We make service equipment for restaurants and sell it through dealers, who install and maintain it.
Our dealers are asking for a robot that carries food from the kitchen to the tables by itself and brings dishes back.

1. Four trays, each for 10 kg, all loaded at once. Each takes a 330 mm round plate and dishes up to 170 mm high. Staff and guests reach them from either side, between 300 and 1,100 mm above the floor.
2. Top speed 1 m/s among people. Fully loaded, it stops from that within 0.5 m on a level floor.
3. Hard indoor floors, some of them slick: slopes to 5 degrees, strips to 5 mm, door sills to 10 mm.
4. Aisles are 700 mm wide, and it must turn round in them. Height at most 1,400 mm.
5. Ten hours' service on a charge, at an average draw of 57 W. It recharges itself on our 48 V dock: two contacts on the centre line, 100 and 134 mm above the floor, plus on top, 54.6 V, 3 A, a push of 20 N, and an infrared beacon at 119 mm. Allow 20 mm of sideways error.
6. An emergency stop within reach of a standing person. It notices contact at the front, stays put on the slope without power, and can be pushed by hand with a flat battery.
7. A standing waiter can send it to a table from the robot itself, and guests can see which tray is theirs.
8. At most 65 kg empty, for two people to lift.
9. IP20; spilled soup must not reach the electronics.
10. Dealers change battery, wheels and lower covers on site with hand tools, leaving the tray frame standing.
11. 1,500 a year, at a middle price.
12. We have machining, sheet-metal and assembly shops, and regular suppliers of castings, forgings, plastic and rubber parts, extrusions, springs, electronics and finishing.

## Design

**What 40 kg at 1 m/s asks for**

I allow 55 kg for the robot, so it weighs 95 kg loaded, or 932 N. On 5 degrees the slope pulls back with 81 N. Rolling drag at 2 % adds 19 N, and a start at 0.5 m/s² adds 48 N: 148 N in all. On 140 mm wheels that is 5.2 N m each.

**Trays open on both sides**

Posts at the corners would stand in the way of loading. A single rear column leaves the sides free, but each 10 kg tray then hangs about 206 mm out, which is 20 N m a tray and 80 N m for four. I use a front and a rear upright, so each tray rests on both ends.

With the rims at 352, 557, 762 and 967 mm, the pitch is 205 mm. A tray is 14 mm deep with its floor 3 mm below the rim, so about 191 mm stays clear under the screw heads of the tray above. Between guards and end flanges the floor is about 411 by 378 mm.

Each upright has two 20 x 40 mm aluminium beams. Holes drilled in one jig set the heights of the steel cross plates that lie across them. A 2 mm aluminium plate under each tray has a tab bent up at each end, held by three M5 screws. Thus no plastic part carries the food between the uprights.

The hood under the screen leans back over the top tray. With its knee at 1,076 mm it would leave only about 120 mm at that tray's front edge, so the knee lies at 1,146 mm, which leaves about 190. The rear upright rises by the same 70 mm, so that all four beams are one part.

**Turning in 700 mm**

The base is 478 by 520 mm, with round corners. The drive axle lies 30 mm ahead of its middle, and the rear corners sweep a radius of 326 mm about it. That leaves 24 mm a side in the aisle. An axle in the middle would sweep about 303 mm, but I want the suspension's pivot well forward, and the axle follows it.

**Keeping the drive wheels on the floor**

Two driven wheels and four casters on a rigid frame lose grip as soon as a caster climbs a strip. Sprung drive wheels follow the floor, but their force hardly grows with the load. At a grip of 0.3, the steady 100 N uphill needs 333 N on the wheels, which is most of the empty robot's 540 N.

So each side gets a bogie that carries the drive wheel and the front caster, and shares the weight between them. Its pivot is 66 mm ahead of the axle and 79 mm behind the caster's swivel. I estimate 220 N on the drive wheels empty and 345 N loaded. Coil springs only centre the bogie, and rubber washers end its swing at 4 degrees each way.

Both bogies turn on one 20 mm C45 shaft with 16 mm journals. With 172 N at a wheel and about 150 N at its caster, the bending at the journal's shoulder is 172 x 56 + 150 x 24 = 13 N m, or 33 MPa. The sharp shoulder may triple that to about 100 MPa, against C45's yield of about 305, which leaves room for shocks. The carriers are 25 mm steel plate, laser cut and then milled where axle and caster sit.

The wheels are bought hub servos: 8.5 N m rated against 5.2 needed, with no gears to hear. Each has a spring-applied brake of 7 N m. Two of them give 2 x 7 / 0.07 = 200 N at the floor, against 81 N on the slope.

The body nods forward about the bogies' pivot. By my estimate the rear casters lift at 2.3 m/s² loaded, and at 1.7 with all the load 50 mm forward. The controller therefore brakes at 1.4. The spring brakes alone can reach 200 / 95 = 2.1, so with the load that far forward a power failure may lift the casters. A nose roller, 12 mm off the floor, stops a fall. Ballast at the rear, to be sized within the 65 kg limit, must hold the casters down. It hardly loads the drive wheels: at a grip of 0.3 their 345 N pull 98 kg up the slope, so anything over 3 kg costs grip there.

**Seeing and touching**

A lidar needs a free slot, so the upper body stands on four steel posts, necked to 16 mm, above a 25 mm gap round the waist. The lidar sits ahead of the posts and sees more than 210 degrees. Depth cameras look up from the fascia and down from the head.

For contact, the whole skirt hangs in slots on eight shoulder screws and slides back 4 mm. Two springs hold it forward with 12 N, and two switches open after 1.5 mm. It is a sensor, and too short to absorb a blow at full speed. So the controller slows the robot to 0.3 m/s once the lidar sees anyone in its path 1.2 m ahead; on the level, braking takes (1² - 0.3²) / (2 x 1.4) = 0.33 m of that. Down 5 degrees the slope uses up 0.86 of the 1.4 m/s², and braking at the other 0.54 takes 0.84 m. Blows have still to be measured, and may ask for less than 0.3 m/s.

The 10.1 inch touch screen is centred 1,259 mm up and leans back 33 degrees. The stop button stands behind it. Lit strips in the sides of each tray show the guest which one to take.

**Power and wiring**

Ten hours at 57 W is 570 Wh. A 48 V, 12 Ah pack would hold 576 Wh when new, and too little as it ages. So I use 17.5 Ah: 840 Wh new, and 672 Wh when worn to 80 %. Its 65 cells, 13 rows of five, fit a case of 150 x 140 x 120 mm, and need nearly six hours to charge at 3 A. It sits low between the wheels. Two nickel-plated brass bars, 66 mm long, meet the dock; lugs between them pass its push to the chassis.

The stop button has two contacts. One tells the hubs to brake. The other starts a timer that cuts the drive power and drops the brakes one second later. To push the robot by hand, a latching button lifts the brakes from a small reserve pack: 7.7 Wh for 12 W of brakes, about half an hour. On a slope it would roll off, so the button must spring back and sit at hand height; its place there, out of guests' way, and its wires up the trunk have to be worked out.

The cable trunk runs up beside a post and through the front column, with a plug at each tray. Each hub cable has a slack bow for the swing. Skirt and rear band have one keyed plug each, and neither fits the other's socket.

**Skins and metal at 1,500 a year**

The covers need bosses, lugs and lens seats, which thermoformed skins would need as added parts. I mould them in ABS, the trays and the screen's bezel in PC-ABS, and the lenses in PC. That takes 26 moulds, the largest investment here. Most sheet metal is laser cut and bent, without tools of its own. The cross plate is the exception: eight a robot make 12,000 a year, enough for a stamping die.

**Assembly and service**

Bridges, shaft and bogies go onto the bottom plate, then the equipment plate with its boards. Casters and hubs go in from below. The tray frame is built on its own deck and bolted to the posts; liners, head and trays follow. Battery, bands and skirt come last, so they also come off first. The pack's plug has its own opening in the bottom plate and is pulled before the lid's four screws are undone.

**Check against the brief**

1. Trays: the 330 mm plate, met, as the floor's shorter side is 378 mm. 10 kg each: strength met, with 98 x 410 / 8 / (445 x 2² / 6) = 17 MPa in the tray's aluminium plate, and about 98 x 410 / 12 / (156 x 2² / 6) = 32 MPa where its tabs are bent up, against a yield of about 160 MPa; a load gathered at the worst spot at most doubles both. The plate's sag of a few millimetres is to be tested. Rims at 352 to 967 mm, met. Dishes of 170 mm: met, with about 191 mm on the lower three, and about 190 mm at the front edge of the top tray, under the leaning hood.
2. Speed: met, at 136 of the hubs' 300 rpm. Stopping: 1² / (2 x 1.4) = 0.36 m by calculation; to be tested.
3. Slope: torque met, with grip to be tested, ballast aboard. I expect the 5 mm strip to need a grip of 0.5 and the 10 mm sill 0.75, so the sill is missed on slick floors, and on the slickest the strip too. May dealers lay ramps there, 10 / 0.087 = 115 mm long at a sill?
4. Aisle: met, but with only 24 mm a side when centred. Height: met, 1,337 mm.
5. Ten hours: met at 57 W, which takes 570 of the worn pack's 672 Wh. The draw itself is to be tested: electronics, lamps and lifted brakes can take 49 W together, which leaves little for driving. Dock: contact heights met, with plus on top; the brakes' 200 N hold against its push of 20 N. At 20 mm of sideways error the bars still reach 66 / 2 - 20 = 13 mm past the middle of the dock's contacts; docking error to be tested.
6. Stop button: met, with its top 1,326 mm up. Hand release: met on the level; missed on a slope, where the latched button lets the robot roll off. Holding on the slope: met by the brakes, with the tyres' grip on slick floors to be tested. Front contact: to be tested at the skirt; missed at the head, which stands about 50 mm ahead of the skirt and feels nothing, and at the column, which a table's edge can strike only 5 mm behind the skirt's nose. Sides and rear feel nothing either. The head and the column need padded contact strips, whose switches and wiring have to be worked out. A push of about 35 N, 1,150 mm up, can start the empty robot nodding while its wheels are held. The ballast must be sized and tested for this too.
7. Screen and tray lights: met, with the screen 1,259 mm up and a lit strip on both open sides of each tray.
8. Mass: 55 kg estimated without the ballast; to be weighed with it.
9. IP20 and spills: to be tested. Both service hatches have raised rims, and so have the gaps round the posts and the lidar, where soup on the covers would otherwise run in. These are 5 mm high, which keeps them below the lidar's beam. The seam between fascia and rear cover has none and runs beside the reserve pack, so it needs a foam seal along the rear cover's edge. The cable trunk's grommet in the rear cover stands only 1.5 mm high and is open round its cables, so the fitter must close it with soft putty.
10. Service: met with hand tools for battery, wheels, skirt, bands and fascia, but the robot must be raised about 120 mm to drop a wheel, the battery or the skirt, and the side trims are peeled and taped anew when a band comes off. Missed for the rear cover: the posts pass through it, so the tray frame must come off first. It needs slots for posts and cable trunk out to its front edge, closed by sealed strips from another mould. Its screws lie too deep for a key under the tray frame, and must be raised on spacers like the fascia's.
11. Price: not costed.

The model that follows has no ballast, contact strips on head and column, spring-back release button, slotted rear cover or seam seal yet. These five, and the blows still to be measured, hold up its release.

design.py (build123d, millimetres) builds the pieces and their assembly, and ends with product, the parts list, where each made piece names the folder of its shop programs. Its other words: bodies: what moves as one, the first standing still; joins: how the copies of a body hold; joints: a tree, each at 0 in the pose drawn; stops: copies that meet at the end of a range; followers: pushed along until they touch; rolls: how it runs on the floor; springs: their two ends; cables: drawn only; order: each copy with the way it comes from, and how far; show: about six seconds of the product at work; along: threaded on before the wire is fixed; carries: the load of its use; yearly: how many are made in a year; spec: the ratings, loads, sizes and flows of such a product; drives: what moves each axis; tools: tool points with their payload. Part 1 of 4:

FILE: design.py
"""Restaurant delivery robot: four trays between two uprights, a screen head, two braked hub motors on bogies, and four casters."""

from functools import cache
from math import asin, cos, degrees, radians, sin, sqrt, tan

from build123d import *


# Mouldings
WALL = 3
SEAM = 0.3
TAPE = 0.1  # bond line of adhesive and tape
DRAFT = 0.7
FAR = 700
UP, DOWN, FRONT, REAR, LEFT, RIGHT = (0, 0, 1), (0, 0, -1), (0, -1, 0), (0, 1, 0), (-1, 0, 0), (1, 0, 0)

# Plan outlines: half width, half length, corner radius, radius of the sides, radius of the ends (0: straight)
BASE = (239, 260, 90, 1400, 1200)
LINER = (225, 225, 80, 1400, 0)
TRAY = (226, 206, 82, 1900, 0)
HEAD = (147, 94, 42, 1500, 900)

# Base covers; a level is (height, step in from the plan)
SKIRT_LOW, SKIRT_TOP, SKIRT_ROUND, SKIRT_BEVEL, SKIRT_FLANGE = 26.5, 81, 6, 1.5, 32
BAND_LOW, BAND_TOP, COVER_TOP = 82, 191, 219
BAND_LEVELS = ((BAND_LOW, 4), (BAND_TOP, 11.5), (COVER_TOP, 24))
FASCIA_LOW, FASCIA_CORNER, FASCIA_ANGLE, FASCIA_RAMP, FASCIA_ROUND = 131, (143, -162), 40, (-30, 22), 50
SCOOP_AT, SCOOP_ANGLE, SCOOP_HALF, SCOOP_FLARE = (0, -249, 184), 45, 48, 30
BAR_X, BAR_Z, BAR_SIZE = 129, 158, (70, 12)
LOW_WINDOW_Z, LOW_WINDOW = 103, (44, 16)
CAMERA_WINDOW_Z, CAMERA_WINDOW = 200, (73, 14)
BADGE_Z, BADGE, BADGE_DEPTH = 160, (90, 11), 0.8
GROOVE_XS, GROOVE_Z, GROOVE = (116, 124, 132, 140), 206, (16, 3)
GLOW_Z, GLOW = 163, (398, 18)
LENS_LIP, LENS_BACK = 3, 1.2
LAMP_RAIL, LAMP_BOARD, LAMP_LINE = (2, 2.5), 0.8, (4, 1)  # a lamp lies on two rails, and its line of LEDs looks at the lens
FRONT_LAMP_X, FRONT_LAMP, REAR_LAMP = 124, (50, 17), (368, 23)
LAMP_DEPTH = WALL + TAPE + LENS_BACK + LAMP_RAIL[1]
TRIM_OUTLINE = ((222, 172), (222, 155), (184, 149), (-6, 149), (-26, 158), (-110, 158), (-104, 172))
TRIM_THICK = 1.5
CONTACT_ZS, CONTACT, CONTACT_THICK, CONTACT_STUD = (100, 134), (66, 11), 3, 20
DOCK_EYE_Z, DOCK_EYE_D = 119, 8
PANEL_Z, SWITCH_X, SWITCH_HOLE, SOCKET_X, SOCKET_HOLE = 58, 19, (19.2, 12.9), -19, (24, 11)
POCKET_HALF, POCKET_TOP, POCKET_DEEP = 42, 70, 6  # keeps the rocker behind the skirt's face
RELEASE_Y, RELEASE_Z, RELEASE_D = -141, 60, 16
COVER_TONGUE = (250, 298)  # the rear cover reaches forward round the hatch and all four posts

# Waist and uprights; a flare is (half width at its top, taper in degrees, radius, height of its foot)
WAIST_LOW, WAIST_TOP, WAIST_STEP, WAIST_SEAM = 244, 300, 5, 145
WAIST_LEVELS = ((224, 19), (261, WAIST_STEP), (1220, WAIST_STEP))
CROWN = BASE[1] - WAIST_STEP
EDGE = 11
FRONT_FLARE, REAR_FLARE = (132, 0.6, 110, 298), (97, 0, 110, 299)
UPRIGHT_TOP, UPRIGHT_ROUND = 1184, 52
HOOD_LOW = 1070  # the seam runs on across both rails
RECESS_HALF, RECESS_DEPTH, RECESS_COVE, RECESS_LOW, RECESS_FADE = 93, 13, 7, 405, 110
PANEL_LOW, PANEL_THICK, PANEL_ROUND = 661, 1.5, 1.5
PANEL = (2 * RECESS_HALF - 1, HOOD_LOW - PANEL_LOW - 1)
SPEAKER_Z, SPEAKER_RING, SPEAKER_HOLE = 594, 9.4, 3
HOOD_LEAN, HOOD_KNEE, HOOD_TILT, HOOD_BROW, HOOD_RISE, HOOD_END = 2, 1146, 33, 1302, 4, -84  # leaves 190 mm over the top tray's front edge
KNEE_R, BROW_R, HOOD_CORNER = 125, 60, 28
STOP_Y, STOP_Z, STOP_SEAT, STOP_HOLE = -112, 1306, 38, 22.3
DECK_WALL = 3.5  # lets the melt run round the hatch from one gate
LINER_Y, LINER_LOW, LINER_SEAM, LINER_ROUND, DECK_ROUND = 207, 383, 1106, 8, 30
LINER_SCREW_X, LINER_SCREW_ZS = 110, (1089, 1121)

# Trays, measured from the top of the rim
TRAY_ZS = tuple(352 + 205 * k for k in range(4))
TRAY_THICK, TRAY_DISH, RAMP_ROUND = 14, 3, 20
GUARD_HALF, GUARD_RAMP, GUARD_HIGH, GUARD_WIDE = 116, 20, 8, 19
FLANGE_HALF, FLANGE_RAMP, FLANGE_HIGH, FLANGE_THICK = 134, 50, 31, (17, 12)
TRAY_LENS_HALF, TRAY_LENS_SLANT, TRAY_LENS_TOP = 110, 8, 2
TRAY_SCREW_XS, TRAY_SCREW_Z = (-68, 0, 68), 17

# Head, in its own frame: X across, Y up the screen, Z out of it
HEAD_AT = (0, -258, 1259)
HEAD_THICK, RIM_SWELL = 33, 1.5
SCREEN = (220, 124)
HUMP_HALF, HUMP_TOP, HUMP_LOW, HUMP_ROUNDS, HUMP_DRAFT = 92, 68, -76, (14, 36), 4
HEAD_SCREWS = ((-116, 78), (0, 86.5), (116, 78), (-139.5, 0), (139.5, 0), (-116, -78), (116, -78))

# Chassis
PLATE_Z, PLATE_THICK, PLATE_ARMS = 30, 4, ((84, 246), (222, 109))
FLOOR = PLATE_Z + PLATE_THICK
PANEL_NOTCH, AXLE_NOTCH = (68, 256), (112, 50)  # let the switch, a hand for the covers' plugs, and the axles pass
CASTER_X, CASTER_Y, CASTER_D, CASTER_TWIN, CASTER_TYRE = 148, 175, 65, 19.5, 12
CASTER_HIGH, CASTER_TRAIL, CASTER_PLATE, CASTER_SHEET, CASTER_HOLES, CASTER_ROOM = 90, 20, 64, 3, 45, 66
CLINCH_HOLE, STANDOFF_HOLE = 8.7, 7.1  # for self-clinching M6 nuts and M5 standoffs
BRIDGE_HALF, BRIDGE_LEGS, BRIDGE_FOOT, BRIDGE_TABS = 180, (112, 212), 34, (35, 82)
FRONT_TONGUE, REAR_TONGUE = (27, 249, CASTER_HIGH), (20, 247, 124)  # half width, tip and underside; each holds the middle of a band
FRONT_LUG, REAR_LUG, END_LUG = (21, 242), (12, 240), (12, 30)  # the bands' screws under the tongues, and a lug's plan
BRIDGE_TOP = CASTER_HIGH + PLATE_THICK
TAB_SCREWS = [(k * x, 236) for x in (42, 75) for k in (-1, 1)]
REAR_BRIDGE_SCREWS = [(x, 88) for x in (-160, -100, 0, 100, 160)] + TAB_SCREWS
FRONT_BRIDGE_SCREWS = [(x, 88) for x in (-73, -47, 47, 73)] + TAB_SCREWS
STATION_XS, STATION_Y, STATION_EARS = (-63, -21, 21, 63), 162, 60
RANGER_Y, RANGER_EARS = 231, 36
POST_X, POST_Y, POST_D, POST_NECK, POST_TAP = 100, 128, 20, 16, 20
ROLLER_Y, ROLLER_Z, ROLLER_D, ROLLER_WIDE = -232, 24, 24, 18  # it clears a 10 mm sill, and only stops a fall forward
ROLLER_HUB, ROLLER_BORE, ROLLER_SLEEVE = 11.5, 8.2, 8
FORK_THICK, FORK_GAP, FORK_SCREW_YS = 2, 23, (-206, -190)

# Bumper: the whole skirt hangs in slots on shoulder screws, and slides back against two springs and two plunger switches
BUMPER_TRAVEL, BUMPER_X, BUMPER_Z, BUMPER_PAD, BUMPER_TIP = 4, 58.5, 62, 20, 254
BUMPER_D, BUMPER_BARREL, BUMPER_NUT, PLUNGER_D, PLUNGER_TRAVEL = 12, (200, 244), 6, 6, 5
BUMPER_WIRE, BUMPER_SPRING_D, BUMPER_COILS, BUMPER_FREE = 1, 16, 9, 50
BUMPER_SEAT = BRIDGE_LEGS[1] + PLATE_THICK + BUMPER_NUT
BUMPER_FITTED = round(BUMPER_TIP - BUMPER_SEAT - BUMPER_SPRING_D / 2 * tan(radians(DRAFT)), 1)
SKIRT_SCREWS = [(i * x, j * y) for x, y in ((215, 86), (BUMPER_X, 236)) for i in (-1, 1) for j in (-1, 1)]
SHOULDER_D, SHOULDER_HEAD, SLOT_PLAY = 6, (12, 2.5), 0.6

# Battery bay and drive rail; the pack stands on its lid, and its plug lies over an opening of its own, ahead of the lid
BATTERY, BATTERY_Y, BAY_PLAY, BAY_LID, BAY_SCREWS = (150, 140, 120), 6, 1, (186, 144, 2), (170, 124)
STRAP_Y, STRAP_WIDE, STRAP_THICK, STRAP_SCREW_X, FOAM, FOAM_ROUND, FOAM_SQUEEZE = 38, 25, 2, 98, (100, 20, 3), 3, 1
STRAP_Z, PACK_FRONT = PLATE_Z + BATTERY[2] + FOAM[2] - FOAM_SQUEEZE, BATTERY_Y - BATTERY[1] / 2
POLE_X, POLE_Z, PACK_PLUG, PACK_SOCKET, PLUG_OPENING, TERMINAL = 5.5, 46, (22, 10, 22), 8, (60, 46), 4  # XT90
PLUG_GRIP = 0.02
FUSE, CONTACTOR, RESISTOR, RANGER = (28, 48, 22), (34, 48, 40), (28, 48, 16), (14, 24, 18)
PAIR, STUDS, TWO_WAYS = ((0, -14), (0, 14)), ((-7, -14), (7, -14), (-7, 14), (7, 14)), ((0, 14), (-7, -14), (7, -14))
HUB_SOCKET_AT, HUB_SOCKET, HUB_SOCKET_EARS, HUB_PLUG, HUB_PLUG_IN = (146, 133), (22, 26, 18), 40, (18, 12, 24), 10
CLIP_BASE, CLIP_HIGH, CLIP_BORE, CLIP_X, CLIP_Z = 12, 5, 5.6, 48, 142
SKIRT_CLIP_YS, SKIRT_CLIP_X = (-70, 40, 150), 120  # they lead the release button's wires to the rear

# Skirt and rear band each have one plug, in the rear bridge's inner leg; neither plug fits the other's socket
SKIRT_PLUG, BAND_PLUG, COVER_PLUG_AT, COVER_PLUG_IN = (20, 8, 24), (14, 14, 24), (17, 62), 10
SOCKET_WALL, SOCKET_LONG = 2, 14

# Drive modules: on each side a bogie carries the hub and the front caster, and shares the weight between them
TRACK, WHEEL_D, WHEEL_WIDE = 360, 140, 45
WHEEL_ROOM = (WHEEL_WIDE + 8, WHEEL_D + 4)
AXLE_Y, AXLE_Z, AXLE_D, AXLE_FLATS, AXLE_BORE, AXLE_END = -30, WHEEL_D / 2, 15, 12, 7.5, 122
PIVOT_Y, PIVOT_Z, SWING = -96, 130, 4  # the body would nod about this line, so it lies well forward
SHAFT_D, JOURNAL_D, BUSH, BUSH_FLANGE, END_WASHER = 20, 16, (20, 12), (24, 2), (24, 8.4, 2)
CHEEK_X, CHEEK_YS, CHEEK_TOP, WING_X = 118, (56, 138), 163, (88, 107)
SUPPORT, SUPPORT_FLANGE, SUPPORT_BOSS, SUPPORT_HOLES, SUPPORT_CLAMP = (60, 37, 20), 8, 30, 48, (16.5, 14)  # SHF20
KEY_AT, KEY_HOLE = (CHEEK_X - PLATE_THICK - SUPPORT_CLAMP[1], PIVOT_Y + SUPPORT_CLAMP[0]), 7  # a key reaches a clamp screw from below
CIRCLIP, RING_GROOVE, RING_X = (24, 1.2), (19, 1.3), CHEEK_X + 0.5  # DIN 471 20 x 1.2 and its groove, outside each cheek
CARRIER_X, CARRIER_THICK, CARRIER_BOSS, CARRIER_LEG, TAIL_ZS = 137.5, 25, 36, 44, (101, 117)
SEAT_THICK, SEAT_END, SEAT_SCREW_YS, SEAT_STOCK, SEAT_TAP = 10, -98, (-132, -112), 1, 14
CAP, CAP_SCREW_Y, CAP_PINCH, CAP_TAP = (CARRIER_THICK, CARRIER_LEG, 10), 14, 0.3, 18
JOURNAL_PLAY, BUSH_PRESS, END_PLAY = 0.04, 0.04, 0.2
SPOT_D, SPOT_WIDE = 30, 23  # the bushes' flanges lie on spot faces, so the plate's thickness has no part in the end play
JOURNAL = SPOT_WIDE + 2 * (BUSH_FLANGE[1] + END_PLAY)
SHAFT_END = CARRIER_X + JOURNAL / 2
LEG_FOOT = AXLE_Z - AXLE_FLATS / 2 + CAP_PINCH
ROD_Y, ROD_D, ROD_TAP, ROD_HOLE, PILLAR_AT, PILLAR_PAD = 22, 10, 15, 16, (192, -114), 18
WASHER = (20, ROD_D - 0.4, 12)  # it grips its rod
SPRING_WIRE, SPRING_D, SPRING_COILS, SPRING_FREE = 2.5, 26, 8, 78
GUIDE_FLANGE = (30, 3)
HUB_CORE, HUB_DRUM, HUB_BRAKE = 100, 116, (44, 102)
TOP_SPEED = 1000  # mm/s

# Equipment plate
SHELF_Z, SHELF_THICK, SHELF, SHELF_ROUND = 184, 4, (215, -205, 230), 75
SHELF_TOP = SHELF_Z + SHELF_THICK
SPRING_FITTED = SHELF_Z - GUIDE_FLANGE[1] - TAIL_ZS[1]
TAIL_TRAVEL = round((ROD_Y + WASHER[0] / 2 - PIVOT_Y) * tan(radians(SWING)), 2)
GUIDE_LONG = SHELF_Z - TAIL_ZS[1] - TAIL_TRAVEL - WASHER[2]
LUG_X, LUG_YS, LUG_WIDE, LUG_LONG = 209, (30, 122), 18, 42
TOP_LUG = (100, 222)  # two more lugs hold the rear band's edge over its lens
WELLS, TONGUE_WELL, WELL_D, SPACER_HIGH = ((170, 70), (150, 168)), (70, -139), 11, 25
SHELF_HOLES, GROMMET_HOLE = ((-100, -78), (-100, -44), (-92, 54), (92, 54), (21, -130), (-40, 0), (32, 0)), 26
TRUNK, TRUNK_Y, TRUNK_Z = (104, -96), -228, 275
LIDAR_Y, LIDAR, LIDAR_HOLES = -178, (56, 23, 46, 41), 42
TABLE_Z, TABLE_THICK, TABLE_HALF, TABLE_LEGS = 198, 2, 43, [(x, y) for x in (-36, 36) for y in (-196, -158)]
CAMERA, CAMERA_HOLES, CAMERA_DEEP = (60, 17, 11), 44, 17
COMPUTER_AT, COMPUTER, COMPUTER_EARS = (0, 152), (120, 90, 24), 134
RESERVE_AT, RESERVE, RESERVE_EARS = (-162, -32), (56, 60, 22), 72  # the brake release's own pack
POWER_AT, POWER_BOARD, MOTION_AT, MOTION_BOARD = (0, -66), (140, 90), (0, 52), (110, 70)
BOARD_THICK, BOARD_EDGE, BOARD_Z = 1.6, 5, SHELF_Z + 8
SWITCH_PEG_D, SWITCH_PEG_EDGE = 3, 4.6  # the peg of the power switch's socket, Molex Micro-Fit 3.0 43650-0200
PLUG_Z, OVER_Z = BOARD_Z + 4.6, BOARD_Z + 15.5  # cables into the sockets, and over the boards

# Service hatches over the boards, under the lowest tray; each is (size, middle)
BASE_HATCH, DECK_WINDOW, DECK_HATCH = ((168, 278), (0, 19)), ((148, 300), (0, 19)), ((220, 306), (0, 16))
BASE_LID, DECK_LID, LID_THICK, LID_ROUND, LID_HOLE, LID_BOSS = (180, 302), (248, 334), 2, 6, 3.4, 7
BASE_LID_SCREWS, DECK_LID_SCREWS = (132, 290), (236, 322)
HATCH_ROUND, KERB_WIDE, KERB_HIGH, GASKET, GASKET_SQUEEZE = 8, 3, 6, (-2, 4, 3), 1  # each lid stands clear of the floor round it
GAP_RIM = (2, 5)  # wall and height of the rims round posts and lidar, which end below the base lid and the lidar's beam

# The boards' sockets by the edge that they look out of, with their places along it
POWER_PLUGS = {
    (-1, 0): {"battery": -18, "dock": 0, "socket": 13, "switch": 26},
    (0, -1): {"right lamp": -46, "precharge": 10, "coil": 21, "left lamp": 46},
    (1, 0): {"tray 1": -31, "tray 2": -23, "tray 3": -15, "tray 4": -7, "stop": 5, "head": 20},
    (0, 1): {"reserve": -49, "rear lamp": -40, "right brake": -32, "link": 0, "release": 24, "left brake": 32, "computer": 50},
}
MOTION_PLUGS = {
    (-1, 0): {"right bumper": -12, "dock eye": 0, "right hub": 13},
    (0, -1): {"link": 0},
    (1, 0): {"left bumper": -12, "range": 0, "left hub": 13},
    (0, 1): {"computer": 0},
}

# Upper frame; the beams are 20 x 40 profile with slots for series 20 (slot 6) nuts
DECK_Z, DECK_THICK, DECK, DECK_FLANGE, DECK_BEND = 247, 4, (212, 237), (105, 286), 5
DECK_TOP, LINER_FLOOR = DECK_Z + DECK_THICK, WAIST_TOP - 0.5
DECK_WELLS = [(i * 160, j * 110) for i in (-1, 1) for j in (-1, 1)]
STRIP_SCREW_Y, STRIP_SCREW_Z = 80, 274
FRAME_THICK, PAD = 3, 4
FRAME_Y = LINER_Y + WALL + PAD
BEAM, BEAM_X, BEAM_TOP, BEAM_CORE, BEAM_TAP, BEAM_HOLE = (40, 20), 58, 1118, 4.2, 18, 5.2
BEAM_Y, SLOT_XS = FRAME_Y + FRAME_THICK + BEAM[1] / 2, (BEAM_X - 10, BEAM_X + 10)
SLOT = ((3.1, 0), (3.1, 1.8), (5.5, 1.8), (5.5, 3.3), (2.7, 6.1))
CROSS, SHELL_SCREW_X, FRAME_HOLE, TRAY_STANDOFF = (184, 30), 84, 5.5, 12
TAB_Y = FRAME_Y + FRAME_THICK - TRAY_STANDOFF
CROSS_ZS = tuple(z + TRAY_SCREW_Z for z in TRAY_ZS)
KEEL_X = BEAM_X + BEAM[0] / 2
KEEL_TOP, KEEL_HORN, KEEL_ROUND, KEEL_TAB, KEEL_SCREW_ZS = 294, (24, 330), 25, (112, 114, 174), (268, 318)
TIE_ZS, TIE_D = (450, 670, 860), 19
BRACKET_LOW, BRACKET_SHOULDER, BRACKET_HALVES, BRACKET_SCREW_ZS = 1073, 1134, (118, 60), (1084, 1108)
SPEAKER_D, SPEAKER_EARS, SPEAKER_BOSS = 66, 58, 10
SPRUE_Z, SPRUE_HOLE, SPRUE_SPOT = 680, 8, 1.5  # behind the front panel, and inside the rear shell
LINER_SPRUE = (TRAY_SCREW_XS[2] / 2, -LINER_Y, CROSS_ZS[2])  # behind the third tray's flange
BOSS_D, PILOT, SMALL_BOSS, SMALL_PILOT = 8, 3.3, 6, 2.3  # for 4.2 and 2.9 thread-forming screws

# Inside trays and head
TRAY_PLATE_THICK, TRAY_TAB, TRAY_RIBS = 2, (78, 27), ((-140, -47, 47, 140), (-70, 0, 70))
TRAY_BOSSES = [(i * 175, j * 135) for i in (-1, 1) for j in (-1, 1)]
TRAY_LEAD, TRAY_SOCKET, TRAY_PLUG, TRAY_PLUG_IN, PLUG_NOTCH = (85, -10), (7, 5.6), (4.8, 3.4, 15), 6, (81, 105, 170)
TRAY_LAMP, TRAY_LAMP_Z, LAMP_RIB_X, RIB_THICK = (170, 8, 0.4), -6, 214.7, 1.4
LEDGE_X, LEDGE = 50, (20, 3, 12)  # a tray lies on these while it is screwed
HEAD_BOLTS, HEAD_LEAD, HEAD_LEAD_D = [(x, y) for x in (-46, 46) for y in (-36, 48)], (74, -6), 20
DISPLAY = (235, 143, 5.5)  # 10.1 inch touch module
PLAYER_AT, PLAYER, PLAYER_BOSS = (0, 8), (100, 56), 16
CHIN_Y, CHIN_HIGH, CHIN_SCREWS, CHIN_BOSS, CHIN_THICK = HUMP_LOW + CAMERA_DEEP, 26, ((-16, -45), (16, -45)), 9, 1.5

# Standard screws: coarse pitches, and heads as (across, high, top, key)
COARSE = {3: 0.5, 4: 0.7, 5: 0.8, 6: 1, 8: 1.25}
HEADS = {
    "ISO4762": {3: (5.5, 3, 5, 2.5), 4: (7, 4, 6.3, 3), 6: (10, 6, 9, 5), 8: (13, 8, 11.6, 6)},
    "ISO7380": {4: (7.6, 2.2, 3.6, 2.5), 5: (9.5, 2.75, 4.2, 3), 6: (10.5, 3.3, 5.2, 4)},
    "ISO7045": {3: (5.6, 2.4, 3.2, 0)},
    "TAPPING": {2.9: (5.5, 2.4, 3.6, 0), 3.5: (6.6, 2.9, 4.5, 0), 4.2: (8, 3.5, 5.2, 0)},
}


def outline(shape, inset=0, z=0):
    """A plan of tangent arcs, moved in by inset."""
    half_x, half_y, r, side, end = shape
    s = Vector(half_x - side, 0)
    if end:
        e = Vector(0, half_y - end)
        d, u = (e - s).length, (e - s).normalized()
        along = ((side - r) ** 2 - (end - r) ** 2 + d * d) / (2 * d)
        c = s + u * along + Vector(-u.Y, u.X) * sqrt((side - r) ** 2 - along**2)
        up = (c - e).normalized()
    else:
        c, up = Vector(s.X + sqrt((side - r) ** 2 - (half_y - r) ** 2), half_y - r), Vector(0, 1)
    out = (c - s).normalized()
    p, m, q = (c + way * (r - inset) for way in (out, (out + up).normalized(), up))
    at = lambda v, i, j: Vector(i * v.X, j * v.Y, z)
    edges = []
    for k in (1, -1):
        across = (at(q, k, k), Vector(0, k * (half_y - inset), z), at(q, -k, k))
        edges += [
            Edge.make_three_point_arc(at(p, k, -k), Vector(k * (half_x - inset), 0, z), at(p, k, k)),
            Edge.make_three_point_arc(at(p, k, k), at(m, k, k), at(q, k, k)),
            Edge.make_three_point_arc(*across) if end else Edge.make_line(across[0], across[2]),
            Edge.make_three_point_arc(at(q, -k, k), at(m, -k, k), at(p, -k, k)),
        ]
    return Wire(edges)


def moved_in(points, by):
    """An open line of 2D points, moved to its left."""
    normals = [Vector(a[1] - b[1], b[0] - a[0]).normalized() for a, b in zip(points, points[1:])]
    pairs = zip(normals[:1] + normals, normals + normals[-1:])
    return [(p[0] + (v := (m + n) * (by / (1 + m.dot(n)))).X, p[1] + v.Y) for p, (m, n) in zip(points, pairs)]


def stack(shape, levels, inset=0):
    """A solid through the plan at each level."""
    line = moved_in(levels, inset)
    for end, near in ((0, 1), (-1, -2)):
        (z0, d0), (z1, d1) = line[end], line[near]
        line[end] = (levels[end][0], d0 + (d1 - d0) * (levels[end][0] - z0) / (z1 - z0))
    return Solid.make_loft([outline(shape, d, z) for z, d in line], ruled=True)


def block(x=(-FAR, FAR), y=(-FAR, FAR), z=(-FAR, 2 * FAR)):
    """A box between limits."""
    (x0, x1), (y0, y1), (z0, z1) = sorted(x), sorted(y), sorted(z)
    return Solid.make_box(x1 - x0, y1 - y0, z1 - z0, Plane((x0, y0, z0)))


def figure(points):
    """A face in XY through corners (x, y) or (x, y, radius)."""
    face = Face(Wire.make_polygon([p[:2] for p in points]))
    for p in points:
        if len(p) > 2 and p[2] > 0:
            face = face.fillet_2d(p[2], [face.vertices().sort_by_distance((*p[:2], 0))[0]])
    return face


def pill(size, at=(0, 0), grow=0):
    """A slot with round ends, as a face in XY."""
    with BuildSketch() as s:
        with Locations(at):
            SlotOverall(size[0] + 2 * grow, size[1] + 2 * grow)
    return s.sketch.face()


def oblong(size, at=(0, 0), grow=0, r=1):
    """A rectangle with round corners, as a face in XY."""
    return figure([(at[0] + i * (size[0] / 2 + grow), at[1] + j * (size[1] / 2 + grow), r + grow) for i, j in ((-1, -1), (1, -1), (1, 1), (-1, 1))])


def along_y(face, y0, y1):
    """A figure in (x, z), drawn from y0 to y1."""
    return Solid.extrude(Plane.XZ.offset(-y0) * face, (0, y1 - y0, 0))


def along_x(face, x0, x1):
    """A figure in (y, z), drawn from x0 to x1."""
    return Solid.extrude(Plane.YZ.offset(x0) * face, (x1 - x0, 0, 0))


def peg(at, way, d, length, draft=0):
    """A cylinder from at along way, which narrows by its draft."""
    plane = Plane(at, z_dir=way)
    return Solid.make_cone(d / 2, d / 2 - length * tan(radians(draft)), length, plane) if draft else Solid.make_cylinder(d / 2, length, plane)


def one(shape):
    """The largest solid of a shape."""
    return max(shape.solids(), key=lambda s: s.volume)


def common(shape, *others):
    for other in others:
        shape = Compound(shape.intersect(other).solids())
    return one(shape) if len(shape.solids()) == 1 else shape


def creases(solid, where):
    """The sharp edges of a solid whose middle meets a condition."""
    sides = {}
    for face in solid.faces():
        for edge in face.edges():
            sides.setdefault(edge, []).append(face)
    return [e for e, f in sides.items() if len(f) == 2 and where(e @ 0.5) and f[0].normal_at(e @ 0.5).dot(f[1].normal_at(e @ 0.5)) < 0.97]


def turned(shape):
    """The same shape at the other end of the robot."""
    return shape.rotate(Axis.Z, 180)


# ---- The skin: each body is solid, and inset gives the same body moved in by a wall


def pocket_face():
    """The floor of the skirt's rear pocket, as a plane that looks out."""
    return Plane((0, BASE[1] - 0.5 - POCKET_DEEP, PANEL_Z), RIGHT, (0, 1, -tan(radians(1))))


@cache
def skirt_body(inset=0):
    """The skirt, with the pocket for switch and socket, which is open below."""
    solid = stack(BASE, ((SKIRT_LOW + inset, 1), (SKIRT_TOP + 5, 0)), inset)
    half, top = POCKET_HALF + inset, POCKET_TOP + inset
    pocket = along_y(figure([(-half - 1.5, 0), (half + 1.5, 0), (half, top, 3 + inset), (-half, top, 3 + inset)]), 240, 270)
    return one(solid.fillet(SKIRT_ROUND - min(inset, WALL), solid.edges().group_by(Axis.Z)[0]) - pocket.split(pocket_face().offset(-inset)))


def skirt_face(way, half, radius, along):
    """Where a side or an end of the skirt stands at the height of the brake release, as a plane that looks out."""
    way, lean = Vector(way), 1 / (SKIRT_TOP + 5 - SKIRT_LOW)
    out = way * sqrt(1 - (along / radius) ** 2) + way.cross(Vector(UP)) * (along / radius)
    middle = way * (half - radius) + Vector(0, 0, RELEASE_Z)
    return Plane(middle + out * (radius - (SKIRT_TOP + 5 - RELEASE_Z) * lean), Vector(UP) + out * lean, out - Vector(0, 0, lean))


def release_face():
    return skirt_face(LEFT, BASE[0], BASE[3], RELEASE_Y)


@cache
def base_body(inset=0):
    """Bands, fascia and rear cover, with the camera's scoop."""
    solid = common(stack(BASE, BAND_LEVELS + ((COVER_TOP + 5.6, 26.5),), inset), block(z=(0, COVER_TOP - inset)))
    flare = 60 / tan(radians(SCOOP_FLARE))
    section = moved_in([(SCOOP_HALF + flare, 60), (SCOOP_HALF, 0), (-SCOOP_HALF, 0), (-SCOOP_HALF - flare, 60)], inset)
    return one(solid - SCOOP * along_y(figure(section), -30, 90))


@cache
def above_band(gap=0):
    """All that lies over the white band's upper edge, which dips under the fascia."""
    line = moved_in([(-FAR, BAND_TOP), (FASCIA_RAMP[0], BAND_TOP), (FASCIA_RAMP[1], FASCIA_LOW), (FAR, FASCIA_LOW)], gap)
    side = figure([line[0], line[1], (*line[2], FASCIA_ROUND - gap), line[3], (FAR, 400), (-FAR, 400)])
    right = along_y(side, -FAR, FAR).rotate(Axis.Z, -90 - FASCIA_ANGLE).translate((*FASCIA_CORNER, 0))
    return common(right, right.mirror(Plane.YZ))


def flare_line(flare, top, inset, y, corner=0):
    """An upright seen from the front, at y: the waist band, both flares and the column."""
    half, taper, r, low = flare
    inset -= (y + LINER[1]) * tan(radians(DRAFT))
    centre, slant = Vector(half + r, low + r), Vector(-cos(radians(taper)), -sin(radians(taper)))
    start, middle, end = (centre + way * (r + inset) for way in (Vector(0, -1), Vector(-1, -1).normalized(), slant))
    peak = Vector(end.X - (top - inset - corner - end.Y) * tan(radians(taper)), top - inset - (corner - inset if corner else 0))
    right = [Edge.make_line((270, 200), (270, start.Y)), Edge.make_line((270, start.Y), start), Edge.make_three_point_arc(start, middle, end),
        Edge.make_line(end, peak)]
    if corner:
        k = corner - inset
        right.append(Edge.make_three_point_arc(peak, peak + Vector(-k, 0) + Vector(1, 1).normalized() * k, peak := peak + Vector(-k, k)))
    left = [e.mirror(Plane.YZ) for e in right]
    return Plane.XZ.offset(-y) * Wire([Edge.make_line((-270, 200), (270, 200)), *right, Edge.make_line(peak, (-peak.X, peak.Y)), *left])


def upright_body(flare, top, inset, corner=0):
    front = Solid.make_loft([flare_line(flare, top, inset, y, corner) for y in (-270, -120)], ruled=True)
    solid = common(stack(BASE, WAIST_LEVELS, inset), front)
    return solid.fillet(EDGE - inset, creases(solid, lambda p: p.Y < -121 and 280 < p.Z and (corner or p.Z < top - 5)))


def recess_section(inset):
    """The hollow between the column's rails, in (x, depth)."""
    line = moved_in([(-RECESS_HALF - 14, RECESS_DEPTH - 25), (-RECESS_HALF - 5, RECESS_DEPTH), (RECESS_HALF + 5, RECESS_DEPTH),
        (RECESS_HALF + 14, RECESS_DEPTH - 25)], inset)
    return figure([line[0], (*line[1], RECESS_COVE + inset), (*line[2], RECESS_COVE + inset), line[3]])


@cache
def column_body(inset=0):
    """The front column with its foot; the recess fades out into the foot."""
    top = Pos(0, -CROWN, RECESS_LOW) * recess_section(inset)
    fade = Solid.revolve(top, -40, Axis((0, -CROWN + RECESS_DEPTH - RECESS_FADE, RECESS_LOW), (1, 0, 0)))
    return one(upright_body(FRONT_FLARE, HOOD_LOW + 20, inset) - (Solid.extrude(top, (0, 0, HOOD_LOW)) + fade))


@cache
def rear_body(inset=0):
    """The rear upright with its foot, drawn at the front."""
    return upright_body(REAR_FLARE, UPRIGHT_TOP, inset, UPRIGHT_ROUND)


@cache
def waist_body(inset=0):
    solid = common(stack(BASE, WAIST_LEVELS, inset), block(z=(0, WAIST_TOP - inset)))
    return solid.fillet(EDGE - inset, solid.edges().group_by(Axis.Z)[-1])


def column_half(z, flare=FRONT_FLARE):
    return flare[0] - (z - flare[3] - flare[2]) * tan(radians(flare[1]))


def hood_line(depth=0):
    """Corners of the hood's side view in (y, z), at a depth under its crown."""
    knee = (-CROWN + (HOOD_KNEE - HOOD_LOW) * tan(radians(HOOD_LEAN)), HOOD_KNEE)
    brow = (knee[0] + (HOOD_BROW - HOOD_KNEE) * tan(radians(HOOD_TILT)), HOOD_BROW)
    return moved_in([(-CROWN - 20 * tan(radians(HOOD_LEAN)), HOOD_LOW - 20), knee, brow, (brow[0] + 110, HOOD_BROW + 110 * tan(radians(HOOD_RISE)))], -depth)


def hood_swept(section, brow=True):
    """A section in (x, depth), carried up the hood and over its brow, or straight on."""
    corners = [Vector(0, *p) for p in hood_line()]
    with BuildLine() as spine:
        if brow:
            FilletPolyline(*corners, radius=(KNEE_R, BROW_R))
        else:
            FilletPolyline(*corners[:2], corners[2] + (corners[2] - corners[1]) / 4, radius=KNEE_R)
    return Solid.sweep(Location(corners[0], (-HOOD_LEAN, 0, 0)) * section, spine.wire())


def under_hood(depth):
    """All that lies deeper than this under the hood's crown."""
    a, knee, brow, end = hood_line(depth)
    return along_x(figure([(a[0] - 40 * tan(radians(HOOD_LEAN)), a[1] - 40), (*knee, KNEE_R - depth), (*brow, BROW_R - depth), end, (end[0], a[1] - 40)]), -200, 200)


def hood_sides(inset):
    """The hood's side walls and rear lip, drafted upward."""
    plans = []
    for z in (HOOD_LOW - 10, 1370):
        x, y, r = column_half(z) - inset, HOOD_END - inset + (HOOD_BROW - z) * tan(radians(FRONT_FLARE[1])), HOOD_CORNER - inset
        plans.append(Pos(0, 0, z) * figure([(-x, -300), (x, -300), (x, y, r), (-x, y, r)]).outer_wire())
    return Solid.make_loft(plans, ruled=True)


@cache
def hood_body(inset=0):
    r = BASE[4] - WAIST_STEP
    sag = r - sqrt((r - inset) ** 2 - 140**2)
    arch = Face(Wire([Edge.make_three_point_arc((-140, sag), (0, inset), (140, sag)),
        *Wire.make_polygon([(140, sag), (140, 50), (-140, 50), (-140, sag)], close=False).edges()]))
    solid = common(hood_swept(arch), hood_sides(inset))
    inside = under_hood(30)
    solid = solid.fillet(EDGE - inset, creases(solid, lambda p: p.Z > HOOD_LOW and not inside.is_inside(p)))
    seat = peg((0, STOP_Y, STOP_Z - inset), (0, 0, -1), STOP_SEAT - 4 - inset, 6, -30)
    return one(solid - hood_swept(recess_section(inset), brow=False) + seat)


@cache
def liner_body(flare, top, inset=0, corner=0):
    """The black inner face of an upright, drawn at the front; it narrows toward the trays."""
    lines = []
    for y in (-LINER[1] - 5, -LINER_Y - inset):
        less = inset + (y + LINER[1]) * tan(radians(3))
        foot, head, r = column_half(320, flare) - less, column_half(top, flare) - less, corner - less if corner else 0
        lines.append(Plane.XZ.offset(-y) * figure([(-foot, 320), (foot, 320), (head, top - less, r), (-head, top - less, r)]).outer_wire())
    solid = Solid.make_loft(lines, ruled=True)
    return solid.fillet(LINER_ROUND - inset, [e for e in solid.edges().group_by(Axis.Y)[-1] if 321 < (e @ 0.5).Z and (corner or (e @ 0.5).Z < top - 10)])


@cache
def hood_liner_body(inset=0):
    """The black underside of the hood; it rises to meet the rear lip."""
    deep = CROWN - LINER_Y
    _, knee, brow, _ = hood_line(deep)
    lip = hood_line(CROWN - LINER[1] + WALL + 1)
    end = (HOOD_END + 10, lip[2][1] + (HOOD_END + 10 - lip[2][0]) * tan(radians(HOOD_RISE)) + 2)
    knee = (-LINER_Y, knee[1] - (knee[0] + LINER_Y) / tan(radians(HOOD_TILT)))
    line = moved_in([(-LINER_Y, HOOD_LOW), knee, brow, end], inset)
    side = figure([line[0], (*line[1], KNEE_R - deep + inset), (*line[2], 15 + inset), line[3], (line[3][0], 1370), (-300, 1370), (-300, HOOD_LOW)])
    half = lambda y: column_half(LINER_SEAM) - inset - (y + LINER[1]) * tan(radians(1.2))
    solid = common(along_x(side, -200, 200), Solid.extrude(figure([(-half(-310), -310), (half(-310), -310), (half(0), 0), (-half(0), 0)]), (0, 0, 2 * FAR)))
    return solid.fillet(LINER_ROUND - inset, creases(solid, lambda p: abs(p.X) > 100 and HOOD_LOW + 1 < p.Z < 1360 and -290 < p.Y < line[3][0] - 1))


@cache
def deck_body(inset=0):
    """The black floor under the lowest tray, which runs up the flares of both uprights."""
    floor, foot, head = LINER_FLOOR - inset, LINER_Y - 0.4 + inset, LINER_Y + 0.8 + inset
    solid = along_x(figure([(-250, 280), (250, 280), (250, 400), (head, 400), (foot, floor, DECK_ROUND + inset), (-foot, floor, DECK_ROUND + inset), (-head, 400),
        (-250, 400)]), -250, 250)
    for (half, _, r, _), y in ((FRONT_FLARE, -260), (REAR_FLARE, 260)):
        cut = along_y(figure([(half - inset, 600), (half - inset, WAIST_TOP - inset, r + inset), (300, WAIST_TOP - inset), (300, 600)]), y, y / 2)
        solid = solid - cut - cut.mirror(Plane.YZ)
    return one(solid)


def tray_walls(inset):
    return stack(TRAY, ((-TRAY_THICK - 2, 0), (FLANGE_HIGH + 5, 1.6)), inset)


@cache
def tray_body(inset=0):
    """The dished tray with its two side guards and two end flanges."""
    low = -TRAY_THICK - 2
    top = block(z=(low - 1, -TRAY_DISH - inset)) if inset > 1 else block(z=(low - 1, -inset)) - stack(TRAY, ((-TRAY_DISH - inset, 6.5 - inset), (0.5, 3 - inset)))

    def ramp(half, run, high):
        a, b, c, d = moved_in([(half + run, -high - 2 * TRAY_DISH), (half - run, high), (run - half, high), (-half - run, -high - 2 * TRAY_DISH)], inset)
        return figure([a, (*b, RAMP_ROUND - inset), (*c, RAMP_ROUND - inset), d])

    guard = common(along_x(ramp(GUARD_HALF, GUARD_RAMP, GUARD_HIGH), -250, 250), block(z=(-10, 50))) - stack(TRAY,
        ((-11, GUARD_WIDE + 4), (GUARD_HIGH + 1, GUARD_WIDE - 2)), -inset)
    lean = moved_in([(TRAY[1] - FLANGE_THICK[0] - 1, -10), (TRAY[1] - FLANGE_THICK[1], FLANGE_HIGH + 1)], -inset)
    flange = common(along_y(ramp(FLANGE_HALF, FLANGE_RAMP, FLANGE_HIGH), 150, 250), along_x(figure([*lean, (240, FLANGE_HIGH + 1), (240, -10)]), -200, 200))
    return common(tray_walls(inset), one(top.fuse(*guard.solids(), flange, turned(flange))))


@cache
def head_back_body(inset=0):
    """The hump on the back of the head, which stands on the hood."""
    plans = []
    for z in (-HEAD_DEPTH + inset, -HEAD_THICK + WALL + 1):
        grow = (z + HEAD_DEPTH) * tan(radians(HUMP_DRAFT)) - inset
        x, (upper, lower) = HUMP_HALF + grow, (r + grow for r in HUMP_ROUNDS)
        plans.append(Pos(0, 0, z) * figure([(-x, HUMP_LOW - grow, lower), (x, HUMP_LOW - grow, lower), (x, HUMP_TOP + grow, upper),
            (-x, HUMP_TOP + grow, upper)]).outer_wire())
    hump = Solid.make_loft(plans, ruled=True)
    return hump.fillet(5 - inset, hump.edges().group_by(Axis.Z)[0])


SCOOP = Location(SCOOP_AT, (SCOOP_ANGLE, 0, 0))
HEAD_PLACE = Location(HEAD_AT, (90 - HOOD_TILT, 0, 0))
HEAD_DEPTH = -(HEAD_PLACE.inverse() * Pos(0, *hood_line(RECESS_DEPTH)[1])).position.Z


def grid(size, at=(0, 0), edge=0):
    """The four corners of a rectangle, moved in by edge."""
    return [(at[0] + i * (size[0] / 2 - edge), at[1] + j * (size[1] / 2 - edge)) for i in (-1, 1) for j in (-1, 1)]


def bosses(places, way, within, d=BOSS_D, pilot=PILOT, reach=50):
    """Screw bosses that run from each place along way to a wall, and their cored holes."""
    posts = [common(peg(at, way, d, reach, -0.6), within) for at in places]
    deep = [(post.center() - Vector(at)).dot(way) * 2 - 1.5 for at, post in zip(places, posts)]
    return posts, [peg(at, way, pilot, length, 0.5) for at, length in zip(places, deep)]


def wells(places, way, deep, d=WELL_D, hole=4.5):
    """Cups for sunk screws, whose floors lie on the places: their outsides, and their hollows with the screw holes."""
    way = Vector(way)
    cups = [peg(at, way, d + 2 * WALL - 1, deep - 1, -1) for at in places]
    hollows = [peg(Vector(at) + way * WALL, way, d, deep, -1) + peg(Vector(at) - way, way, hole, WALL + 2) for at in places]
    return cups, hollows


def front_prism(face, side=-1):
    """What a slide takes out of the front or rear wall."""
    return along_y(face, side * 180, side * 300)


def inlay(body, figure_at, prism=front_prism):
    """A drafted lens that fills a hole in a wall, with a lip behind the wall."""
    behind, back = body(WALL + TAPE), body(WALL + TAPE + LENS_BACK)
    lip = common(prism(figure_at(LENS_LIP)), behind) - back
    box = one(common(prism(figure_at(0)), body(0)) - back).bounding_box()
    inner, outer = sorted((box.min.Y - 1, box.max.Y + 1), key=abs)
    plug = Solid.make_loft([Plane.XZ.offset(-y) * figure_at(-SEAM / 3 - abs(y - inner) * tan(radians(DRAFT))).outer_wire() for y in (inner, outer)], ruled=True)
    return one(common(plug, body(0)) - back + lip)


def bar_figure(side):
    return lambda grow: pill(BAR_SIZE, (side * BAR_X, BAR_Z), grow)


def low_figure(grow):
    return pill(LOW_WINDOW, (0, LOW_WINDOW_Z), grow)


def camera_figure(grow):
    return oblong(CAMERA_WINDOW, (0, CAMERA_WINDOW_Z), grow, 3)


def glow_figure(grow):
    return oblong(GLOW, (0, GLOW_Z), grow)


def chin_figure(grow):
    return pill(CAMERA_WINDOW, (0, CHIN_HIGH - HEAD_DEPTH), grow)


def rear_prism(face):
    return front_prism(face, 1)


def chin_prism(face):
    return along_y(face, HUMP_LOW - 30, HUMP_LOW + 20)


def band_face(z):
    """Where the rear band stands at this height, as a plane that looks out."""
    (z0, d0), (z1, d1), _ = BAND_LEVELS
    lean = (d1 - d0) / (z1 - z0)
    return Plane((0, BASE[1] - d0 - (z - z0) * lean, z), (-1, 0, 0), (0, 1, lean))


def lug_screws(side):
    return [(i * LUG_X, side * y) for i in (-1, 1) for y in LUG_YS] + [(i * TOP_LUG[0], TOP_LUG[1]) for i in (-1, 1)] * (side > 0)


def lug_plans(side):
    """Each runs from its screw out to the nearest wall."""
    plan = oblong((LUG_LONG, LUG_WIDE), (LUG_LONG / 2 - 5.5, 0), r=5)
    return [Pos(x, y, SHELF_Z) * Rot(0, 0, 90 if y == TOP_LUG[1] else 180 * (x < 0)) * plan for x, y in lug_screws(side)]


def over_lugs(less=0):
    """The room over the band's lugs, which the leaning wall does not overhang."""
    step = BAND_LEVELS[1][1] + WALL + 0.5 - less
    return stack(BASE, ((SHELF_Z, step), (BAND_TOP + 1, step - 0.15)))


def band_lugs(side):
    """Lugs that lie under the equipment plate, and are screwed to it from below."""
    posts = [Solid.extrude(Pos(0, 0, -WALL) * plan, (0, 0, BAND_TOP - SHELF_Z + WALL - SEAM / 2)) for plan in lug_plans(side)]
    return [one(common(post, base_body(1)) - over_lugs() - peg((*at, SHELF_Z), (0, 0, -1), 4.5, WALL)) for post, at in zip(posts, lug_screws(side))]


def tongue_screws(side):
    """Where the middle of a band is screwed up to its bridge's tongue."""
    (x, y), (_, _, z) = (REAR_LUG, REAR_TONGUE) if side > 0 else (FRONT_LUG, FRONT_TONGUE)
    return [(k * x, side * y, z) for k in (-1, 1)]


def over_tongue_lugs(side):
    """The room over a band's middle lugs; from the tongue's tip inward its floor falls by the draft."""
    (x, _), (_, tip, z) = (REAR_LUG, REAR_TONGUE) if side > 0 else (FRONT_LUG, FRONT_TONGUE)
    half = x + END_LUG[0] / 2 + WALL
    return Pos(0, side * tip, z) * Rot(side * DRAFT, 0, 0) * block((-half, half), z=(0, FAR))


def tongue_lugs(side):
    """Lugs that lie under a tongue; at the rear they stand between the charging bars, and pass the dock's push to the chassis."""
    feet = [Vector(x, y, z - WALL) for x, y, z in tongue_screws(side)]
    posts = [Solid.extrude(Pos(at) * oblong(END_LUG, (0, side * (END_LUG[1] - END_LUG[0]) / 2), r=5), (0, 0, 2 * WALL)) for at in feet]
    return [one(common(post, base_body(1)) - over_tongue_lugs(side) - peg(at, UP, 4.5, 2 * WALL)) for post, at in zip(posts, feet)]

def kerb(opening, screws, top, high):
    """The rim that stands round a hatch and the bosses that carry its lid, and their blind holes."""
    outer, inner = (Solid.extrude_taper(Pos(0, 0, top) * oblong(*opening, grow, HATCH_ROUND), (0, 0, high), taper) for grow, taper in ((KERB_WIDE, 2), (0, -2)))
    return ([one(outer - inner), *[peg((*at, top), UP, LID_BOSS, KERB_HIGH, 1) for at in screws]],
        [peg((*at, top + KERB_HIGH), DOWN, SMALL_PILOT, KERB_HIGH + 1, 0.5) for at in screws])


def post_rims():
    """They keep soup on the rear cover out of the gaps round the posts."""
    (wide, high), d = GAP_RIM, POST_NECK + 1.5
    return [one(peg((*at, COVER_TOP), UP, d + 2 * wide, high, 1) - peg((*at, COVER_TOP), UP, d, high, -1)) for at in grid((2 * POST_X, 2 * POST_Y))]


def lidar_rim(side):
    """The fascia's part is open to the rear, so that it draws off past the lidar; the rear cover's part closes it."""
    (wide, high), gap = GAP_RIM, (LIDAR[0] + 2, 2 * LIDAR[0] + 2)
    if side > 0:
        return Solid.extrude_taper(Pos(0, 0, COVER_TOP) * oblong((gap[0] + 2 * wide, wide), (0, 1.3 - COVER_TONGUE[1] / 2), r=0.5), (0, 0, high), 1)
    outer, inner = (Solid.extrude_taper(Pos(0, 0, COVER_TOP) * oblong(gap, (0, LIDAR_Y + LIDAR[0] / 2), grow, 9), (0, 0, high), taper)
        for grow, taper in ((wide, 1), (0, -1)))
    return common(one(outer - inner), block(y=(-FAR, -(COVER_TONGUE[1] + SEAM) / 2)))


def deck_lid_screws(at=(0, 0)):
    """At the corners, and in the middle of each edge."""
    return [(at[0] + i * DECK_LID_SCREWS[0] / 2, at[1] + j * DECK_LID_SCREWS[1] / 2) for i in (-1, 0, 1) for j in (-1, 0, 1) if i or j]


def hatch(opening, top, deep=WALL):
    return Solid.extrude(Pos(0, 0, top) * oblong(*opening, r=HATCH_ROUND), (0, 0, -deep))


def skirt_holes():
    """Cut-outs for a 19 x 13 snap-in rocker switch and an XT60I panel socket."""
    return [rear_prism(oblong(size, (x, PANEL_Z), r=0.3)) for size, x in ((SWITCH_HOLE, SWITCH_X), (SOCKET_HOLE, SOCKET_X))]


def rear_band_holes():
    studs = [rear_prism(Pos(x, z) * Face(Wire.make_circle(1.9))) for x in (-CONTACT_STUD, CONTACT_STUD) for z in CONTACT_ZS]
    seats = [Solid.extrude(band_face(z).offset(-0.6) * pill(CONTACT, grow=SEAM), (0, 60, 0)) for z in CONTACT_ZS]
    return [rear_prism(glow_figure(0)), rear_prism(Pos(0, DOCK_EYE_Z) * Face(Wire.make_circle(DOCK_EYE_D / 2))), *studs], seats


def fascia_holes():
    sunk = [pill(BADGE, (0, BADGE_Z))] + [Pos(k * x, GROOVE_Z) * Rot(0, 0, 90) * pill(GROOVE) for k in (-1, 1) for x in GROOVE_XS]
    return [front_prism(f(0)) for f in (bar_figure(-1), bar_figure(1), camera_figure)], [one(front_prism(face) - base_body(BADGE_DEPTH)) for face in sunk]


# ---- Mouldings of the base


def bumper_pad(x):
    """A flat seat inside the skirt's nose, for a spring and a plunger."""
    top = BUMPER_Z + BUMPER_PAD / 2
    foot = BUMPER_TIP - (BUMPER_Z - SKIRT_LOW) * tan(radians(DRAFT))
    plan = Pos(0, 0, SKIRT_LOW) * oblong((BUMPER_PAD, 20), (x, -foot - 10))
    return common(Solid.extrude_taper(plan, (0, 0, top - SKIRT_LOW), DRAFT), skirt_body(1))


def skirt_moulding():
    slots = [(x, y - BUMPER_TRAVEL / 2) for x, y in SKIRT_SCREWS]
    with BuildPart() as skirt:
        add(common(skirt_body(), stack(BASE, ((0, -5), (SKIRT_TOP - SKIRT_BEVEL - 5, -5), (SKIRT_TOP, SKIRT_BEVEL)))))
        add(skirt_body(WALL), mode=Mode.SUBTRACT)
        add([bumper_pad(k * BUMPER_X) for k in (-1, 1)])
        with BuildSketch(Plane.XY.offset(SKIRT_LOW)):  # the flange is open for the wheels; the slots' ends stop the skirt both ways
            add(Face(outline(BASE, SKIRT_FLANGE)))
            with Locations(*grid((2 * CASTER_X, 2 * CASTER_Y))):
                Circle(CASTER_ROOM)
            with Locations((-TRACK / 2, AXLE_Y), (TRACK / 2, AXLE_Y)):
                RectangleRounded(*WHEEL_ROOM, 8)
            with Locations((0, ROLLER_Y)):
                RectangleRounded(2 * FORK_GAP, ROLLER_D + 2 * BUMPER_TRAVEL + 3, 4)
            with Locations(*slots):
                SlotCenterToCenter(BUMPER_TRAVEL, SHOULDER_HEAD[0] + 4, rotation=90, mode=Mode.SUBTRACT)
                SlotOverall(SHOULDER_D + BUMPER_TRAVEL, SHOULDER_D + SLOT_PLAY, rotation=90)
        extrude(amount=WALL, mode=Mode.SUBTRACT)
        add([common(hole, block(y=(BASE[1] - POCKET_DEEP - 10, FAR))) for hole in skirt_holes()], mode=Mode.SUBTRACT)
    return skirt.part


def make_skirt():
    with BuildPart() as skirt:
        add(skirt_moulding())
        with Locations(release_face()):
            Hole(RELEASE_D / 2 + 0.1, WALL + 1)
    return skirt.part


def band(side):
    with BuildPart() as half:
        add(base_body() - base_body(WALL))
        add(block(y=(side * SEAM / 2, side * FAR)), mode=Mode.INTERSECT)
        add(above_band(-SEAM / 2), mode=Mode.SUBTRACT)
        add(band_lugs(side) + tongue_lugs(side))
    return half.part


def make_front_band():
    with BuildPart() as front:
        add(band(-1))
        add(front_prism(low_figure(0)), mode=Mode.SUBTRACT)
    return front.part


def make_rear_band():
    with BuildPart() as rear:
        add(band(1))
        for cuts in rear_band_holes():
            add(cuts, mode=Mode.SUBTRACT)
    return rear.part


def cover(side, floor):
    """Fascia or rear cover, with wells whose floors lie at this height."""
    cups, hollows = wells([(*at, floor) for at in well_screws(side)], UP, COVER_TOP - floor)
    half = block(y=(side * SEAM / 2, side * FAR))
    tongue = Solid.extrude(Pos(0, 0, COVER_TOP - WALL - 1) * oblong(COVER_TONGUE, grow=-side * SEAM / 2, r=6), (0, 0, 10))
    with BuildPart() as part:
        add(base_body() - base_body(WALL))
        add(half + tongue if side > 0 else half - tongue, mode=Mode.INTERSECT)
        add(above_band(SEAM / 2), mode=Mode.INTERSECT)
        add(cups)
        add(hollows, mode=Mode.SUBTRACT)
    return part.part


def make_fascia():
    """Nothing passes through it: a short hex key reaches its screws in the lidar's gap, and it draws off to the front."""
    with BuildPart() as fascia:
        add(cover(-1, SHELF_TOP + SPACER_HIGH))
        with BuildSketch(Plane.XY.offset(COVER_TOP)):
            with Locations((0, LIDAR_Y + LIDAR[0] / 2)):
                RectangleRounded(LIDAR[0] + 2, 2 * LIDAR[0] + 2, 9)
        extrude(amount=-WALL, mode=Mode.SUBTRACT)
        add(lidar_rim(-1))
        through, sunk = fascia_holes()
        add([common(hole, block(y=(-FAR, -215))) for hole in through] + sunk, mode=Mode.SUBTRACT)
    return fascia.part


def make_rear_cover():
    rim, pilots = kerb(BASE_HATCH, grid(BASE_LID_SCREWS, BASE_HATCH[1]), COVER_TOP, KERB_HIGH)
    with BuildPart() as rear:
        add(cover(1, SHELF_TOP))
        add(rim)
        add([*post_rims(), lidar_rim(1)])
        add([*pilots, hatch(BASE_HATCH, COVER_TOP)], mode=Mode.SUBTRACT)
        for d, places in ((POST_NECK + 1.5, grid((2 * POST_X, 2 * POST_Y))), (GROMMET_HOLE, [TRUNK])):
            with Locations(*[(*at, COVER_TOP) for at in places]):
                Hole(d / 2, WALL)
    return rear.part


def make_left_trim():
    with BuildPart() as trim:
        add(along_x(figure([(*p, 2) for p in TRIM_OUTLINE]), 180, 260))
        add(base_body(-TAPE - TRIM_THICK), mode=Mode.INTERSECT)
        add(base_body(-TAPE), mode=Mode.SUBTRACT)
    return trim.part


def mirrored(piece):
    with BuildPart() as other:
        add(piece)
        mirror(about=Plane.YZ, mode=Mode.REPLACE)
    return other.part


def make_right_trim():
    return mirrored(make_left_trim())


def lens(body, figure_at, prism=front_prism, lamp=None):
    """lamp: the size and middle of the strip that lies on its rails."""
    with BuildPart() as part:
        add(inlay(body, figure_at, prism))
        if lamp:
            (long, high), (x, z) = lamp
            rails = [oblong((long, LAMP_RAIL[0]), (x, z + k * (high - LAMP_RAIL[0]) / 2), r=0.5) for k in (-1, 1)]
            add([one(common(prism(rail), body(LAMP_DEPTH - LAMP_RAIL[1])) - body(LAMP_DEPTH)) for rail in rails])
    return part.part


def make_left_light_bar():
    return lens(base_body, bar_figure(1), lamp=(FRONT_LAMP, (FRONT_LAMP_X, BAR_Z)))


def make_right_light_bar():
    return mirrored(make_left_light_bar())


def make_low_window():
    return lens(base_body, low_figure)


def make_camera_window():
    return lens(base_body, camera_figure)


def make_light_band():
    return lens(base_body, glow_figure, rear_prism, (REAR_LAMP, (0, GLOW_Z)))


# ---- Mouldings of the upper body


@cache
def inside_waist(inset=0):
    """The room of the black liners, between the white shells."""
    return stack(LINER, ((200, 0), (1200, 0)), inset)


def shell_screws(levels):
    return [(x, -FRAME_Y - FRAME_THICK, CROSS_ZS[k]) for k in levels for x in (-SHELL_SCREW_X, SHELL_SCREW_X)]


def speaker_holes():
    rings = [(k * SPEAKER_RING, 60 * n / k) for k in (1, 2, 3) for n in range(6 * k)]
    return [(r * cos(radians(a)), SPEAKER_Z + r * sin(radians(a))) for r, a in [(0, 0), *rings]]


def upright_shell(body, top):
    posts, pilots = bosses(shell_screws(range(4)), Vector(0, -1, 0), body(1.5))
    with BuildPart() as shell:
        add(body() - body(WALL))
        add(along_x(figure([(-270, WAIST_LOW - 1), (-WAIST_SEAM - SEAM / 2, WAIST_LOW + 0.3), (-WAIST_SEAM - SEAM / 2, top - 1.2), (-270, top + 0.3)]), -300, 300),
            mode=Mode.INTERSECT)
        add(inside_waist(-SEAM / 2), mode=Mode.SUBTRACT)
        add(posts)
        add(pilots, mode=Mode.SUBTRACT)
    return shell.part


def column_moulding():
    floor = -CROWN + RECESS_DEPTH
    posts, pilots = bosses([(x, floor + WALL + SPEAKER_BOSS, z) for x, z in grid((SPEAKER_EARS, SPEAKER_EARS), (0, SPEAKER_Z))], Vector(0, -1, 0), column_body(1.5),
        SMALL_BOSS, SMALL_PILOT)
    with BuildPart() as column:
        add(upright_shell(column_body, HOOD_LOW - SEAM))
        add(posts)
        add(pilots, mode=Mode.SUBTRACT)
        with BuildSketch(Plane.XZ.offset(-floor)):
            with Locations(*speaker_holes()):
                Circle(SPEAKER_HOLE / 2)
        extrude(amount=-WALL, mode=Mode.SUBTRACT)
    return column.part


def make_column_shell():
    with BuildPart() as column:
        add(column_moulding())
        with Locations(Plane((0, RECESS_DEPTH - CROWN, SPRUE_Z), z_dir=(0, -1, 0))):
            Hole(SPRUE_HOLE / 2, WALL)
    return column.part


def rear_moulding():
    return upright_shell(rear_body, UPRIGHT_TOP + 20)


def make_rear_shell():
    with BuildPart() as shell:
        add(rear_moulding())
        with Locations(Plane((0, WALL - SPRUE_SPOT - CROWN, SPRUE_Z), z_dir=(0, 1, 0))):  # a drill's point takes the sprue off the inside
            Cone(0, WALL * tan(radians(59)), WALL, align=(Align.CENTER, Align.CENTER, Align.MIN), mode=Mode.SUBTRACT)
    return shell.part


def make_waist_strip():
    posts, pilots = bosses([(DECK[0], y, STRIP_SCREW_Z) for y in (-STRIP_SCREW_Y, STRIP_SCREW_Y)], Vector(1, 0, 0), waist_body(1.5))
    with BuildPart() as strip:
        add(waist_body() - waist_body(WALL))
        add(block((200, FAR), (-WAIST_SEAM + SEAM / 2, WAIST_SEAM - SEAM / 2), (WAIST_LOW, FAR)), mode=Mode.INTERSECT)
        add(common(inside_waist(-SEAM / 2), block(z=(280, FAR))), mode=Mode.SUBTRACT)
        add(posts)
        add(pilots, mode=Mode.SUBTRACT)
    return strip.part


def on_hood(x, y, depth=0):
    """A place behind the head's hump, at a depth under the floor of the hood's recess."""
    return HEAD_PLACE * Pos(x, y, -HEAD_DEPTH - depth)
